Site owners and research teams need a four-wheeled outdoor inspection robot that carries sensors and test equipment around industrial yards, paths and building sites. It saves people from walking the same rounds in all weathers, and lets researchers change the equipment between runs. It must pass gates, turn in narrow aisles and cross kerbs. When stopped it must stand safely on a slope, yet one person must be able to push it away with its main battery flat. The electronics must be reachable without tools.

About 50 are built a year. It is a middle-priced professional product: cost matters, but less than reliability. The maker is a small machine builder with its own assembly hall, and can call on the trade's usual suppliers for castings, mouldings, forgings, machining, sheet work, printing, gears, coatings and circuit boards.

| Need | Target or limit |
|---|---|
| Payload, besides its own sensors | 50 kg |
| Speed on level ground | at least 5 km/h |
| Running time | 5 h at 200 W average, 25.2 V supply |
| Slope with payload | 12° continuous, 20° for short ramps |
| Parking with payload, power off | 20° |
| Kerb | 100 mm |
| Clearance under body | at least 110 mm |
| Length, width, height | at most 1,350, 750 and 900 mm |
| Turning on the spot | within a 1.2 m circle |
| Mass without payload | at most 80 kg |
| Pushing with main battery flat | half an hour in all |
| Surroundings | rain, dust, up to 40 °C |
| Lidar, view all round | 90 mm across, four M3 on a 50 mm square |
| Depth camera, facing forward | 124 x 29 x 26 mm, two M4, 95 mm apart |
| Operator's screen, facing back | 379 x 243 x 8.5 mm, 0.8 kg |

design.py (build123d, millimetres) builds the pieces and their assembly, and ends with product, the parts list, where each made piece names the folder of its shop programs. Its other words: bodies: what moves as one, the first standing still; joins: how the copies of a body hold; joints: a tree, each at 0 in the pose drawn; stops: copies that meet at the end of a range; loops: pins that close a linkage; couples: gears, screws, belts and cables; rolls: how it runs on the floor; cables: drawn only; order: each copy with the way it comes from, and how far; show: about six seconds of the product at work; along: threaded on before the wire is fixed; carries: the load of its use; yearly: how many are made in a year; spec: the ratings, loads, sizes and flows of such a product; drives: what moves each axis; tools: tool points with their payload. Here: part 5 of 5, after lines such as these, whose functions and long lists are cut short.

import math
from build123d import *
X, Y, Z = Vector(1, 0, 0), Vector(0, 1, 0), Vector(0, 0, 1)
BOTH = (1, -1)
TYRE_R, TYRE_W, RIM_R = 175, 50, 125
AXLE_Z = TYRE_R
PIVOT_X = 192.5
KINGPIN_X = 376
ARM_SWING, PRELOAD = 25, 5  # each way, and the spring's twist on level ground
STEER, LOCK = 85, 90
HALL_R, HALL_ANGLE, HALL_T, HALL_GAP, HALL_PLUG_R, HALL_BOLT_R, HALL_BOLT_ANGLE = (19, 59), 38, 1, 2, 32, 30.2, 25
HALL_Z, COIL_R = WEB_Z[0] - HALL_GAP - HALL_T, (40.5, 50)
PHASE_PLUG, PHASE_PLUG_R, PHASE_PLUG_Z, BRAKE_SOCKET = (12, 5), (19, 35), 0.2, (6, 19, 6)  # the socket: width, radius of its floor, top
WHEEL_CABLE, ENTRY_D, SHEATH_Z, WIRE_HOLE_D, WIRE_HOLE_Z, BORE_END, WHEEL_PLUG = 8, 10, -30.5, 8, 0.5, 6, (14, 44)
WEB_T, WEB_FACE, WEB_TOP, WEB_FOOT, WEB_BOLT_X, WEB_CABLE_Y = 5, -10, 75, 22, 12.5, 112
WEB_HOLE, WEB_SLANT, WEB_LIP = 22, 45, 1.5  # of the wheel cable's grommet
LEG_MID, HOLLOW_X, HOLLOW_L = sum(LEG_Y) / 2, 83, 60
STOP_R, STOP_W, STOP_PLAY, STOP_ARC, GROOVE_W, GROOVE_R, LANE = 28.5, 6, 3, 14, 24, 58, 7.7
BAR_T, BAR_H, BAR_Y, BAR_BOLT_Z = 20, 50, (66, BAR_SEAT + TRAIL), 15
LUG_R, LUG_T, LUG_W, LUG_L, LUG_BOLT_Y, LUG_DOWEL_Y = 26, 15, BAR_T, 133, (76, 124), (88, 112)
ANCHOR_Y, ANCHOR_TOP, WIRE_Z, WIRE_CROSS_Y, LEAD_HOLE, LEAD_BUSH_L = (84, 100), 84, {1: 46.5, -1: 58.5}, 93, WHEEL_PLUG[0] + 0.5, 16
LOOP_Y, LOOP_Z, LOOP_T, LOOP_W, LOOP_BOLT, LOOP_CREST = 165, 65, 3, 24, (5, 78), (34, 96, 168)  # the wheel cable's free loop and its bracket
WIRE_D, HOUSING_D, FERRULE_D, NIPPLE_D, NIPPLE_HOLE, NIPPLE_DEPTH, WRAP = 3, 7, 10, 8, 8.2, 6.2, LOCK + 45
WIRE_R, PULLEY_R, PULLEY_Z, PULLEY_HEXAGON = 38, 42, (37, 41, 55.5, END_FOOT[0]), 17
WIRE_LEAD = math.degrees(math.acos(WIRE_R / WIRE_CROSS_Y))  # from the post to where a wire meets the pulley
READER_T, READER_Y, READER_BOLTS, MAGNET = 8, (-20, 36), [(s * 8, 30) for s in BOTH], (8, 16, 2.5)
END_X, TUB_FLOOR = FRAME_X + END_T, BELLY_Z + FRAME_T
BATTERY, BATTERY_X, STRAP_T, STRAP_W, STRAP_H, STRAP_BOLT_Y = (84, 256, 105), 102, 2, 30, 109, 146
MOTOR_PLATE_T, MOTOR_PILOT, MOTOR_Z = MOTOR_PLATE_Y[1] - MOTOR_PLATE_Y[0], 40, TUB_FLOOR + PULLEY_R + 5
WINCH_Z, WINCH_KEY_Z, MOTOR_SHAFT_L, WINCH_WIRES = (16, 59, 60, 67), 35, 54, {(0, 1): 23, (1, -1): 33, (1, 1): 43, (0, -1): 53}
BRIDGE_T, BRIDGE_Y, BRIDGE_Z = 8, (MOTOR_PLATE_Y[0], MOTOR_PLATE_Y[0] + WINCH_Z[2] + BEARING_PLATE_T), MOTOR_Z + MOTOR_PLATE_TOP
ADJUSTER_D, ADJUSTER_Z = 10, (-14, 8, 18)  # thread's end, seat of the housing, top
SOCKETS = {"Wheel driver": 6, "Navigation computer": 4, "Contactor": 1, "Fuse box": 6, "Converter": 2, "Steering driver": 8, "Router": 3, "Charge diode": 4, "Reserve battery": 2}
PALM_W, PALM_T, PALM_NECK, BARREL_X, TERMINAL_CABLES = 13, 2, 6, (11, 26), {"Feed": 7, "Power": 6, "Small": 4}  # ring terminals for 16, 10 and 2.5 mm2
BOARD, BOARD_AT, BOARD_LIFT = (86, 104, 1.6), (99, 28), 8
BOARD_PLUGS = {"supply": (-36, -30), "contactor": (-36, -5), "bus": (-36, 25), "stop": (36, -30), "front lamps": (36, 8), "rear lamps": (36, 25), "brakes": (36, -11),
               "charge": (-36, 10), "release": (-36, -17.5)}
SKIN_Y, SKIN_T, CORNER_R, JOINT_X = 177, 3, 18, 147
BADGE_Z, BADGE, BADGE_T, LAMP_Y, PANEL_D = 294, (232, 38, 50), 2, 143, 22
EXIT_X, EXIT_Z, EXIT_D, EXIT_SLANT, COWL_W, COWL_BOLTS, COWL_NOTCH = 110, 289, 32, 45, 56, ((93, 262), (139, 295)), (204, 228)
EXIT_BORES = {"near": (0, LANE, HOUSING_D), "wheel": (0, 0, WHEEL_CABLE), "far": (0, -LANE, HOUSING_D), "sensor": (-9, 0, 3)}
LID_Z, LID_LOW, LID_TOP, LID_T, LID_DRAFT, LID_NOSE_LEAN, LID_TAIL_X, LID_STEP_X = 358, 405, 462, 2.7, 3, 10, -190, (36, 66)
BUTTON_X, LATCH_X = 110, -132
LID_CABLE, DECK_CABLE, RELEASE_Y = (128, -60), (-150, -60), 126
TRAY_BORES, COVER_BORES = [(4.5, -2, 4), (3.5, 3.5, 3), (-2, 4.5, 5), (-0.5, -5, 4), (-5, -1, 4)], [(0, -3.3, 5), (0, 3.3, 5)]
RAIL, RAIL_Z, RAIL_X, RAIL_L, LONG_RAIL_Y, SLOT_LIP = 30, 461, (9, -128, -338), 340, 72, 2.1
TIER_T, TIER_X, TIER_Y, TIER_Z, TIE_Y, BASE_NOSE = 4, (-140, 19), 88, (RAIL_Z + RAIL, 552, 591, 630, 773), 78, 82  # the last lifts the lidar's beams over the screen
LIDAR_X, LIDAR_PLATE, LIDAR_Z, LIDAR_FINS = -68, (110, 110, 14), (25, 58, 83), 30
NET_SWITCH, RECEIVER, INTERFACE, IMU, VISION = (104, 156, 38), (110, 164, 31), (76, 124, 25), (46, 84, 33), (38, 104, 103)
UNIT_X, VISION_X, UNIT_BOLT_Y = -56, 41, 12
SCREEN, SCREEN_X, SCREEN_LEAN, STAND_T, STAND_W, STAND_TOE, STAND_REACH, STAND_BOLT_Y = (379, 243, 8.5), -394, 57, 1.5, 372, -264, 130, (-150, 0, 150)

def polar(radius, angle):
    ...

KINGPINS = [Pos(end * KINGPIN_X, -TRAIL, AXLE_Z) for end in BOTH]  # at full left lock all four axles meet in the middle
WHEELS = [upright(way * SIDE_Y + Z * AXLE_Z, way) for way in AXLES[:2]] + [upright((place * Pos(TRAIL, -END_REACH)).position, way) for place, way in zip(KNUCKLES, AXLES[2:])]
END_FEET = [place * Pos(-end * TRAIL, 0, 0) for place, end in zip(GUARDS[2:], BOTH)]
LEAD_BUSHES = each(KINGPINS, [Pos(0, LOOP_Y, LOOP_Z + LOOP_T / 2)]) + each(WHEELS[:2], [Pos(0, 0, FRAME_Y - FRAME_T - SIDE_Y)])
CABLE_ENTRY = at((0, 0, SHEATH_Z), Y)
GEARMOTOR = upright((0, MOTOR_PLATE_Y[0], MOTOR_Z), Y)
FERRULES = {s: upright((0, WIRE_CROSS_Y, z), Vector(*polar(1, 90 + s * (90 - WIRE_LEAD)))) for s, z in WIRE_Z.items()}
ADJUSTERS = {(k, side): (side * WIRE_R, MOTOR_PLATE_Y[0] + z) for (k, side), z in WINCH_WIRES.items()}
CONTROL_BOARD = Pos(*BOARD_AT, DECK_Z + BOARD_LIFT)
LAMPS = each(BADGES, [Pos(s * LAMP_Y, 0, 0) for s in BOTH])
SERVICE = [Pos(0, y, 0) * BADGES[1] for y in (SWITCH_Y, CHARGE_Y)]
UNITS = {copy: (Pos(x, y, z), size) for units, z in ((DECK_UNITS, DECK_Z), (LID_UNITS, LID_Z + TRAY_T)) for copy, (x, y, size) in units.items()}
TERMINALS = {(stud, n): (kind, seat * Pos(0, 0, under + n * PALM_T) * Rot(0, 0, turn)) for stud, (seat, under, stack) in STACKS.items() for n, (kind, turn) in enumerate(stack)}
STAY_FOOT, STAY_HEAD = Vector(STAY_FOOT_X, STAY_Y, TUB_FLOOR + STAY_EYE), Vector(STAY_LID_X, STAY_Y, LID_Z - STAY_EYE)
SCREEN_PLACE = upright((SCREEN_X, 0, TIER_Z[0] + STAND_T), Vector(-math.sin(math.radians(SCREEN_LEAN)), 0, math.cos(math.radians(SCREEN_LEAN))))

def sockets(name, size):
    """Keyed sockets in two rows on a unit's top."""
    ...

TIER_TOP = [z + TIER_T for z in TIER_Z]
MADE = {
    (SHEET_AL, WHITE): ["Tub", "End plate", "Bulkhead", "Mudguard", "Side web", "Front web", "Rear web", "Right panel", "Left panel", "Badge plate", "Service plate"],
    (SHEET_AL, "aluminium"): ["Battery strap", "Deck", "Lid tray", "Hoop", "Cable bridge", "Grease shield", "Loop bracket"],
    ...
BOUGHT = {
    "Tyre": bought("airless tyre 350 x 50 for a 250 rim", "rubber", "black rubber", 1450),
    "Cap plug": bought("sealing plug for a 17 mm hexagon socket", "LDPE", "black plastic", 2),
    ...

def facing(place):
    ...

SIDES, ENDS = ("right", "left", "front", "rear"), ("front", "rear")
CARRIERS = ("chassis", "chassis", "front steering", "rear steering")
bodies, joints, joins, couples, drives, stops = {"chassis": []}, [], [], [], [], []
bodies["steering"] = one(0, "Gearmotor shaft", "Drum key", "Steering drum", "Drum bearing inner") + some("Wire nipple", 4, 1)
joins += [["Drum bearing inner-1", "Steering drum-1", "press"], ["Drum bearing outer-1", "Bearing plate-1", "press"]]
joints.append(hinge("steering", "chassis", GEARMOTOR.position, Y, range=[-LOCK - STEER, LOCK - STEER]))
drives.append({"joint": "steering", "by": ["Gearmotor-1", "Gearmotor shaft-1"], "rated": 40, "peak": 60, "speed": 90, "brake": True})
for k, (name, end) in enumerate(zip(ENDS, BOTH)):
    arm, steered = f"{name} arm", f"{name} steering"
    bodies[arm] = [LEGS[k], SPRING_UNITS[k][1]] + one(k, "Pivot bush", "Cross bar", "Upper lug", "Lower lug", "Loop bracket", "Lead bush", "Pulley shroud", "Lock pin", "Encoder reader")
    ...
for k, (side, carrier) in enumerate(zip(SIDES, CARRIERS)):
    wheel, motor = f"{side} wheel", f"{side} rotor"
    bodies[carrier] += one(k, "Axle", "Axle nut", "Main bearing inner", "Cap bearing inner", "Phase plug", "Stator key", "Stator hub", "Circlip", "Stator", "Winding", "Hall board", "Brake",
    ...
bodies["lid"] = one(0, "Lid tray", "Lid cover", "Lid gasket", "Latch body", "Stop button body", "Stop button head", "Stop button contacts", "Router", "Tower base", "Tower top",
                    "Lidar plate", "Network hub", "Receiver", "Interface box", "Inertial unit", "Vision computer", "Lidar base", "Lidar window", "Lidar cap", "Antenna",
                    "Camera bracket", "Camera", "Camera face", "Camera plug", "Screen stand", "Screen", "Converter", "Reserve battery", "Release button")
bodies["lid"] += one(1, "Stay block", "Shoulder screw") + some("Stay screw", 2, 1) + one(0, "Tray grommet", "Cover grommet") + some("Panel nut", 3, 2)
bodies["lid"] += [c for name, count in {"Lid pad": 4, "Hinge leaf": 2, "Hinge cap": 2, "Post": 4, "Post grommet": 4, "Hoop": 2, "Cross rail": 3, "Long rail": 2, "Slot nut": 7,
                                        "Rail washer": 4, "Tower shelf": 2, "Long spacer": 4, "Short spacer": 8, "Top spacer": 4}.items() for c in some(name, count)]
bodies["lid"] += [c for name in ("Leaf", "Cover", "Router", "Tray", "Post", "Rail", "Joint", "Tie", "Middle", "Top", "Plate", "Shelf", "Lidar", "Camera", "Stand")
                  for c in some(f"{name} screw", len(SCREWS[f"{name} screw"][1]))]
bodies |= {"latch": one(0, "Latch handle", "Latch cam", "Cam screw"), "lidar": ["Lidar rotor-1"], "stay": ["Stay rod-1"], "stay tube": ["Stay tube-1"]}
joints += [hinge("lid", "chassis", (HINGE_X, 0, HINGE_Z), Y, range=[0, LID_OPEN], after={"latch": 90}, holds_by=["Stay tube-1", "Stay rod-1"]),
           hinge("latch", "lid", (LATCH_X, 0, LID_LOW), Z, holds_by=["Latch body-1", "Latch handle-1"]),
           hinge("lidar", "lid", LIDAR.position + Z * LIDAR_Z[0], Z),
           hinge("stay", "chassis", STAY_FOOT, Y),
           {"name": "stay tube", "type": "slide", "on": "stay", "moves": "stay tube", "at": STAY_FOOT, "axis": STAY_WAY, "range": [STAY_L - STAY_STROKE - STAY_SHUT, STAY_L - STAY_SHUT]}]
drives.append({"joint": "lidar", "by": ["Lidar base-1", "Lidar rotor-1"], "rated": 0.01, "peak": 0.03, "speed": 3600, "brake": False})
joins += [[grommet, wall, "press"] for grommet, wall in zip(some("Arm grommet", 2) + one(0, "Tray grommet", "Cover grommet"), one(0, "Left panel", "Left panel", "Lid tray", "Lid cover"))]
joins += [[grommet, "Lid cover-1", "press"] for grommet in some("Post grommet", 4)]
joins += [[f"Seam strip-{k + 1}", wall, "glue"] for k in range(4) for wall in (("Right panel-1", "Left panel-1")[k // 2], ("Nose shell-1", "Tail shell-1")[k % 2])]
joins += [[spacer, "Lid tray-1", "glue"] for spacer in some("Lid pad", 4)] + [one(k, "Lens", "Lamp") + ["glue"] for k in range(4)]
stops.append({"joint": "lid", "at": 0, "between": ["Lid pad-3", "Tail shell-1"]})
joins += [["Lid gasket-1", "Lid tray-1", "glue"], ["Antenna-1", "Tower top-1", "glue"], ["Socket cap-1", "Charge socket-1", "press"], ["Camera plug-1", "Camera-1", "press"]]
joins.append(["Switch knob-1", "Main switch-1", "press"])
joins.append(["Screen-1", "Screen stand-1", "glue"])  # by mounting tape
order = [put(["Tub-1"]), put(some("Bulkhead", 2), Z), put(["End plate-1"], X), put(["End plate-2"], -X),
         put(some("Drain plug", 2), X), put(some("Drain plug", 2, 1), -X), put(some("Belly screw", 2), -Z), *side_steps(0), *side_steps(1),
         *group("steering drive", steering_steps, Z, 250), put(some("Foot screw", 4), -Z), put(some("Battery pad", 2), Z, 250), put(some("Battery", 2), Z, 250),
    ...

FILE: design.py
# Cables
def cable(d, *runs, bend=0, finish="black rubber"):
    """Each run is a body and the corners that the cable is laid round on it. It hangs free from one run to the next. bend: its radius, or one for each run."""
    through = []
    for (body, *corners), widest in zip(runs, bend if isinstance(bend, tuple) else [bend] * len(runs)):
        points = [Vector(p) for p in corners]
        ways = [(b - a).normalized() for a, b in zip(points, points[1:])]
        halves = [0] + [math.radians(a.get_angle(b)) / 2 for a, b in zip(ways, ways[1:])] + [0]
        room = [0.97 * (b - a).length / (math.tan(p) + math.tan(q) + 1e-9) for a, b, p, q in zip(points, points[1:], halves, halves[1:])]
        through.append([body, points[0], ways[0]])
        for corner, a, b, half, *limits in zip(points[1:], ways, ways[1:], halves[1:], room, room[1:]):
            radius = min(widest or 4 * d, *limits)
            reach, middle = radius * math.tan(half), corner + (b - a).normalized() * (radius / math.cos(half) - radius)
            through += [[body, corner - a * reach, a], [body, middle, (a + b).normalized()], [body, corner + b * reach, b]]
        through.append([body, points[-1], ways[-1]])
    return {"d": d, "finish": finish, "through": through}


def within(place, *points):
    return [(place * Pos(*p)).position for p in points]


def over(point, z):
    return Vector(point.X, point.Y, z)


def port(copy, k):
    place, size = UNITS[copy]
    return (place * sockets(copy[:-2], size)[k]).position


def crimp(stud, n=0, lead=14):
    """A cable's end in terminal n of that stud, and its first corner so far past the barrel."""
    kind, place = TERMINALS[stud, n]
    return within(place, *[(x, 0, TERMINAL_CABLES[kind] / 2 + 1.2) for x in (BARREL_X[0] + 3, BARREL_X[1] + lead)])


def strap(a, b, **more):
    """A short 10 mm2 cable between two terminals that face each other."""
    return cable(TERMINAL_CABLES["Power"], ("chassis", *crimp(*a, lead=8), *crimp(*b, lead=8)[::-1]), bend=20, **more)


def plug(name):
    return within(CONTROL_BOARD, (*BOARD_PLUGS[name], BOARD[2]))[0]


def into(socket, z):
    return over(socket, z), socket


def jumper(d, a, b, z, **more):
    return cable(d, ("chassis", a, over(a, z), *into(b, z)), **more)


def arm_way(k, bore, lane, rise=0):
    """Aslant through the left panel, down under the cowl, then along the leg's groove on to the cross bar."""
    end, (across, up, d) = BOTH[k], EXIT_BORES[bore]
    hole, slant = Vector(end * (EXIT_X - across), SKIN_Y, EXIT_Z + up), Vector(*polar(1, 90 - end * EXIT_SLANT))
    turn = Vector(end * (KINGPIN_X + LANE * lane), LEG_MID + LANE * lane, AXLE_Z + BAR_H / 2 + d / 2 + 0.2 + rise)
    brow, foot = hole + slant * (36 + up + across), Vector(end * (PIVOT_X + 12), turn.Y, turn.Z)
    return [hole - slant * 30, brow, brow + (foot - brow) * 0.5], [foot + X * end * 26, turn, Vector(turn.X, 140, turn.Z)]


def wrap(first, turn, z):
    """A wire's way round a pulley, from where it meets it to its nipple."""
    corners = [polar(WIRE_R / math.cos(math.radians(turn / 6)), first + turn * n / 6) for n in (1, 3, 5)]
    return [(*p, z) for p in (polar(WIRE_R, first), *corners, polar(WIRE_R, first + turn))]

def bowden(k, side):
    """A steering cable: drum, adjuster, housing, post, kingpin pulley. Its housing is laid in bends of 50 to 66, and tied to the cross bar."""
    end, s, start = BOTH[k], side * BOTH[k], Vector(*ADJUSTERS[k, side], BRIDGE_Z + BRIDGE_T + ADJUSTER_Z[1])
    body, arm = arm_way(k, "near" if s > 0 else "far", -side)
    body.insert(0, over(start, EXIT_Z + LANE + (s < 0) * (2 + 6 * k)))
    behind, seat = within(KINGPINS[k] * FERRULES[s], (0, 0, 30), (0, 0, 2))
    drum = within(GEARMOTOR, *wrap(90 + 90 * side, WRAP * side + STEER, WINCH_WIRES[k, side]))[::-1]
    pulley = within(KINGPINS[k], *wrap(90 - WIRE_LEAD * s, end * STEER - s * WRAP, WIRE_Z[s]))
    bends = GROOVE_R - LANE, GROOVE_R - LANE * side
    return [cable(HOUSING_D, ("chassis", start, *body), (f"{ENDS[k]} arm", *arm, behind, seat), bend=bends),
            cable(WIRE_D, ("steering", *drum), ("chassis", start - Z * 25, *body), (f"{ENDS[k]} arm", *arm, behind, seat + (pulley[0] - seat) * 0.8),
                  (f"{ENDS[k]} steering", *pulley), bend=(WIRE_R, *bends, WIRE_R), finish="steel")]


def end_wheel_cable(k):
    """Robot cable for 7.5 d of bending and 360 degrees a metre of twist, from the driver to the plug on the hub, so that it is renewed by itself.

    A free loop of 262 stands from the bracket to the web: from lock to lock it bends to no less than R60, and twists 290 degrees a metre.
    """
    end, socket, (body, arm), (aside, *crest) = BOTH[k], port(f"Wheel driver-{k + 1}", 4 + k), arm_way(k, "wheel", 0), LOOP_CREST
    bush = LEAD_BUSHES[k].position + Z * (LEAD_BUSH_L / 2)
    foot, link = over(bush, arm[1].Z), f"{ENDS[k]} arm"
    top, onward = within(KINGPINS[k], (-end * aside, *crest))[0], Vector(-end, -4, 1)
    web = within(END_FEET[k] * Pos(0, WEB_CABLE_Y, WEB_FACE - WEB_T / 2) * Rot(WEB_SLANT, 0, 0), (0, 0, -6), (0, 0, 19))
    hub = within(WHEELS[k + 2] * CABLE_ENTRY, (0, 0, WHEEL_PLUG[1] + 31), (0, 0, WHEEL_PLUG[1] + 15))
    return cable(WHEEL_CABLE, ("chassis", socket, over(socket, 326), (body[0].X, 70, 326), body[0] - Y * 32, *body), (link, *arm[:2], foot + Y * 32),
                 (link, foot + Y * 30, foot, bush), (link, top - onward, top), (f"{ENDS[k]} steering", *web, *hub), bend=(4 * WHEEL_CABLE, GROOVE_R, 3.5 * WHEEL_CABLE, 0, 3.2 * WHEEL_CABLE))


def sensor_cable(k):
    """Lies on the arm's other cables, and turns down round the cross bar to the sensor under the kingpin."""
    socket, (body, arm) = port("Steering driver-1", 6 + k), arm_way(k, "sensor", -0.5, 6.3)
    x, z = -BOTH[k] * (BAR_T / 2 + 2.5), -BAR_H / 2 - LUG_T - READER_T / 2
    drop, *under = within(KINGPINS[k], (x, 175, z), (x, READER_Y[1] + 32, z), (0, READER_Y[1] + 12, z), (0, READER_Y[1], z))
    return cable(3, ("chassis", socket, over(socket, 314), (BOTH[k] * 70, 100, 314), *body),
                 (f"{ENDS[k]} arm", arm[0], (drop.X, arm[0].Y, arm[0].Z), over(drop, arm[0].Z), drop, *under), bend=(25, GROOVE_R))


def motor_leads(k):
    """The wheel cable's cores, from the end of its sheath: three phases, the Hall board's six cores and the brake's pair. They fill 40 % of the axle's cross hole."""
    run, (near, far) = lambda *points: (CARRIERS[k], *within(WHEELS[k], *points)), PHASE_PLUG_R
    way = lambda x, y, *more: run((x, y, SHEATH_Z), (x, y, WIRE_HOLE_Z + y), (x, -11, WIRE_HOLE_Z + y), *more)
    phases = [way(2.4 * n, 1.2 - 0.7 * abs(n), (3.5 * n, -near, PHASE_PLUG_Z)) for n in (-1, 0, 1)]
    tails = [run((3.5 * n, -far, PHASE_PLUG_Z), (3.5 * n - 1, -COIL_R[0] - 0.4, -2.5)) for n in (-1, 0, 1)]
    return [*[cable(2.3, phase, bend=7.5, finish="blue plastic") for phase in phases + tails],
            cable(2.4, way(0, -1.2, (0, -near - 1, HALL_Z + 3), (0, 3 - HALL_PLUG_R, HALL_Z + HALL_T + 1.2)), bend=7.5, finish="grey plastic"),
            cable(2, way(1.5, 2.6, (1, -BRAKE_SOCKET[1], BRAKE_SOCKET[2] - 2)), bend=7.5, finish="red plastic")]


def lid_cable(k, socket, *corners):
    """From the deck to the hinge, along it in a free loop, and up through the tray's grommet."""
    x, y, d = TRAY_BORES[k]
    hole, high, turn = Vector(LID_CABLE[0] + x, LID_CABLE[1] + y, LID_Z), 337 + y, 150 + x
    return cable(d, ("chassis", socket, over(socket, high), (70, 72 + x, high), (turn, 72 + x, high), (turn, 45, high), (turn, 25, high - 14)),
                 ("lid", hole - Z * 8, over(hole, Vector(corners[0]).Z), *corners))


def lamp_cable(k):
    back, socket = within(LAMPS[k], (0, 0, -14))[0], plug(f"{ENDS[k // 2]} lamps")
    corner = back - facing(LAMPS[k]) * 32
    return cable(3, ("chassis", back, corner, over(corner, LAMP_LEAD_Z[k]), *into(socket, LAMP_LEAD_Z[k])))


def loop(d, *corners):
    """A loose lead of the payload."""
    return cable(d, ("lid", *corners), bend=80)


FUSES = [port("Fuse box-1", k) for k in range(SOCKETS["Fuse box"])]
POLES_AT = [[Vector(end * BATTERY_X + x, 100, TUB_FLOOR + BATTERY[2] + 8) for x in (24, 34)] for end in BOTH]
CHARGE, LAMP_LEAD_Z, REAR_WAY = within(SERVICE[1], (0, 0, -26), (0, 0, -46)), (346, 336, 344, 310), -151
ROUTER_PORTS = [port("Router-1", k) for k in range(SOCKETS["Router"])]
HUB_PORTS = [Vector(UNIT_X - 36 + 18 * k, 8 - NET_SWITCH[1] / 2, TIER_TOP[0] + 11) for k in range(5)]
VISION_PORTS = [Vector(VISION_X - 9, 8 - VISION[1] / 2, TIER_TOP[0] + 20 + 21 * k) for k in range(4)]
UPLINKS = [[(DECK_CABLE[0], DECK_CABLE[1] + y, 375), (DECK_CABLE[0], DECK_CABLE[1] + y, 423), (-y, DECK_CABLE[1] + y, 449), (-y, 40, 449), (UNIT_X - y, 110 - y, 449),
            (UNIT_X - y, 110 - y, 515), (UNIT_X - y, NET_SWITCH[1] / 2, 515)] for _, y, _ in COVER_BORES]
SHEATH_ENDS = [within(wheel, (0, 0, SHEATH_Z))[0] for wheel in WHEELS]

# Rails. Pack rail: two packs in parallel, 25.2 V, 120 A, through the main switch and the 100 A fuse, in 16 mm2; packs and drivers have their minus on the fuse box's earth bar.
#   Drive rail: pack rail through the contactor, 100 A peak, to the two wheel drivers (2 x 30 A each, 10 mm2) and the steering driver.
#   Logic rail: pack rail through 5 and 3 A fuses to the control board, the navigation computer and the router. Payload rail: converter, 19 V, 6 A, to the network hub.
#   Enable rail: 3 A, through a 4 A fuse on the control board and the stop button's second contact. It alone feeds the wheel drivers' gate drives and the board's brake switch.
#   Brake rail: from that switch, or from the reserve battery while the release button is held, each through a D-PAK diode on 6 cm2 of copper; the drivers' plugs only pass it on to the wheel cables and the gearmotor's.
#     So a stopped, flat or dead robot can be pushed, for an hour in all, and stands again when the button is let go. The board keeps the reserve battery charged.
#   Charging: socket, fused ideal diode, pack side of the main switch, 15 A. The socket is dead until a charger feeds it, whose pilot pin makes the board drop the contactor.
# Wheel driver 1 runs the right and front hub motors, driver 2 the left and rear. Each wheel cable has three phases of 1.5 mm2 (10 A, 23 A peak),
#   five Hall cores, one for the thermistor by which the driver cuts back, and two brake cores (0.46 A).
# The steering driver runs the gearmotor (8 A peak) and reads both kingpins' sensors. One CAN line joins board, computer and drivers.
#   The steering brake's pair lies in the CAN cable from the board to the steering driver, and in the gearmotor's cable.
# The stop button opens the contactor's coil circuit and the enable rail, so the drives go dead and the brakes close even while the motors generate.
# The board reads the enable rail, and switches brakes and lamps.
# The hub feeds and joins receiver, lidar interface and vision computer, whose own fan cools it and whose USB ports feed camera, inertial unit and screen.
cables = [
    *[cable(6, ("chassis", *way, *into(poles[0], way[1].Z)), bend=20, finish="red plastic") for poles, way in zip(POLES_AT, (crimp("pack", n, 26) for n in (1, 0)))],
    *[cable(6, ("chassis", *way, (way[1].X, 60, z), *into(poles[1], z)), bend=20) for poles, z, way in zip(POLES_AT, (348, 308), (crimp("pack earth", 0, 23), crimp("pack earth", 1, 16)))],
    cable(7, ("chassis", *crimp("load"), *crimp("fuse in", lead=110)[::-1]), bend=24, finish="red plastic"),
    *[strap(("contactor out", k), (f"plus {k + 1}", 0), finish="red plastic") for k in range(2)],
    *[strap(("drive earth", k), (f"minus {k + 1}", 0)) for k in range(2)],
    cable(4, ("chassis", *crimp("contactor out", 2, 28), (-56, -110, 322), (-56, -20, 322), *into(port("Steering driver-1", 1), 322)), bend=13, finish="red plastic"),
    cable(5, ("chassis", *CHARGE, (REAR_WAY, -70, CHARGE[1].Z), (REAR_WAY, -120, 304), *into(port("Charge diode-1", 3), 304)), bend=16),
    cable(4, ("chassis", *crimp("pack", 2), (REAR_WAY - 3, -133, 249), (REAR_WAY - 3, -133, 302), *into(port("Charge diode-1", 1), 302)), bend=13, finish="red plastic"),
    jumper(4, port("Charge diode-1", 2), FUSES[1], 329),
    jumper(3, port("Charge diode-1", 0), plug("charge"), 332),
    jumper(3, plug("brakes"), port("Wheel driver-1", 5), 302),
    jumper(3, plug("brakes"), port("Wheel driver-2", 1), 340),
    jumper(4, FUSES[5], port("Steering driver-1", 5), 324),
    jumper(3, port("Contactor-1", 0), plug("contactor"), 330),
    jumper(3, FUSES[0], plug("supply"), 311),
    jumper(4, FUSES[3], port("Navigation computer-1", 0), 326),
    jumper(4, plug("bus"), port("Steering driver-1", 2), 302),
    jumper(4, port("Steering driver-1", 3), port("Navigation computer-1", 2), 316),
    jumper(4, port("Navigation computer-1", 1), port("Wheel driver-2", 3), 332),
    jumper(4, port("Wheel driver-2", 0), port("Wheel driver-1", 3), 326),
    cable(WHEEL_CABLE, ("chassis", SHEATH_ENDS[0], (0, -138, AXLE_Z), (0, -138, 212), (0, -161, 245), (0, -161, 332), *into(port("Wheel driver-1", 1), 332)), bend=25),
    cable(WHEEL_CABLE, ("chassis", SHEATH_ENDS[1], (0, 138, AXLE_Z), (0, 138, 332), *into(port("Wheel driver-2", 4), 332)), bend=25),
    *[way(k) for way in (end_wheel_cable, sensor_cable) for k in range(2)],
    *[lead for k in range(4) for lead in motor_leads(k)],
    *[part for k in range(2) for side in BOTH for part in bowden(k, side)],
    cable(5, ("chassis", (8, -90, MOTOR_Z + 27.5), (8, -90, 232), (14, -161, 232), (14, -161, 348), *into(port("Steering driver-1", 0), 348))),
    *[lamp_cable(k) for k in range(4)],
    lid_cable(0, plug("stop"), (BUTTON_X, -40, LID_TOP - 40), (BUTTON_X, -19, LID_TOP - 40)),
    lid_cable(1, FUSES[2], *into(ROUTER_PORTS[0], 404)),
    lid_cable(2, port("Navigation computer-1", 3), *into(ROUTER_PORTS[1], 409)),
    lid_cable(3, FUSES[4], *into(port("Converter-1", 0), 404)),
    lid_cable(4, plug("release"), (150, 0, 424), *into(port("Reserve battery-1", 0), 424)),
    cable(3, ("lid", *into(port("Reserve battery-1", 1), LID_TOP - 25)[::-1], (BUTTON_X - PANEL_D / 2, RELEASE_Y, LID_TOP - 25))),
    cable(5, ("lid", *into(port("Converter-1", 1), 404)[::-1], (55, -104, 404), (15, -98, 375), *UPLINKS[0]), bend=16),
    cable(5, ("lid", *into(ROUTER_PORTS[2], 410)[::-1], (62, 55, 410), (15, 35, 375), *UPLINKS[1]), bend=16),
    loop(2.8, (-85.5, -117, 645), (-110, -117, 645), (-98, -116, 572), (-98, -90, 572)),  # antenna
    loop(6, (LIDAR_X - 86, 0, 800), (-185, 0, 800), (-170, 20, 607), (UNIT_X - INTERFACE[0] / 2, 20, 607)),  # lidar
    loop(4, (-89, -34, 654), (-150, -34, 654), (-152, -118, 600), (-70, -138, 577), (32, -118, 540), VISION_PORTS[1] - Y * 25, VISION_PORTS[1]),  # inertial unit
    loop(5, (-38, -54, 607), (-38, -128, 607), (3, -132, 549), (85, -108, 492), (20, -112, 497), (-20, -112, 506), HUB_PORTS[4]),  # lidar interface
    loop(4, (18.5, 4, 679), (1, 4, 679), (1, 4, 648), (1, -72, 648), (28, -72, 648), (28, -55, 612), (100, -70, 604), (88, -98, 548), (32, -98, 560),
         VISION_PORTS[3] - Y * 25, VISION_PORTS[3]),  # camera
    loop(5, HUB_PORTS[3], (-38, -104, 506), (20, -102, 532), (100, -100, 492), (145, -20, 520), (80, 85, 553), (VISION_X, 80, 553), (VISION_X, VISION[1] / 2, 553)),  # vision computer
    loop(4, (-12, -90, 572), (-12, -116, 572), (-6, -118, 540), (-74, -122, 492), HUB_PORTS[1] - Y * 25, HUB_PORTS[1]),  # receiver
    loop(4, VISION_PORTS[2], VISION_PORTS[2] - Y * 64, (-59, -110, 541), (-140, -135, 556), (-170, -130, 495), (-215, -40, 494), (-240, 215, 494),
         *within(SCREEN_PLACE, (-SCREEN[0] / 2 - 28, 45, 4), (-SCREEN[0] / 2, 45, 4))),  # screen's video
    loop(3.5, VISION_PORTS[0], VISION_PORTS[0] - Y * 58, (-59, -100, 536), (-136, -126, 551), (-162, -118, 495), (-205, -40, 494), (-232, 228, 494),
         *within(SCREEN_PLACE, (-SCREEN[0] / 2 - 40, 30, 4), (-SCREEN[0] / 2, 30, 4))),  # screen's supply
]


def driving(distance, more):
    turn = -math.degrees(distance / TYRE_R)
    return {"move": {"roll": distance, "front wheel": turn, "rear wheel": turn, **more}, "seconds": 1.1, "steady": True}


pieces = {name: {"folder": name.lower().replace(" ", "_"), "material": material, "finish": finish} for (material, finish), names in MADE.items() for name in names} | BOUGHT

product = {
    "name": "Four-wheeled outdoor inspection robot",
    "yearly": 50,
    "pieces": pieces,
    "bodies": bodies,
    "joins": joins,
    "joints": joints,
    "stops": stops,
    "loops": [{"between": ["stay tube", "lid"], "at": STAY_HEAD, "axis": Y}],
    "couples": couples,
    "drives": drives,
    "rolls": {"along": X, "wheels": [["right wheel", "Tyre-1"], ["left wheel", "Tyre-2"]]},
    "tools": [{"on": "Cross rail-2", "at": (sum(RAIL_X[:2]) / 2, 0, TIER_Z[0]), "payload_kg": 50}],
    "carries": [{"on": ["Cross rail-1", "Cross rail-2"], "newtons": 500}],
    "cables": cables,
    "order": order,
    "show": [{"move": {"steering": -STEER, "lidar": 720}, "seconds": 1.3},
             driving(250, {"front arm": ARM_SWING - 1, "lidar": 1440}), driving(500, {"front arm": 0, "rear arm": ARM_SWING - 1, "lidar": 2160}),
             driving(750, {"rear arm": 0, "lidar": 2880}), {"move": {"steering": LOCK - STEER, "lidar": 3600}, "seconds": 1.4}],
    "spec": {"grams": 60000,  # a first estimate; the pieces add up to 68 kg, and the cables to under 2
             "volts": 25.2, "watts": 200, "run_hours": 5,
             "loads": [{"joint": f"{side} wheel", "newton_metres": 43} for side in SIDES]},
}
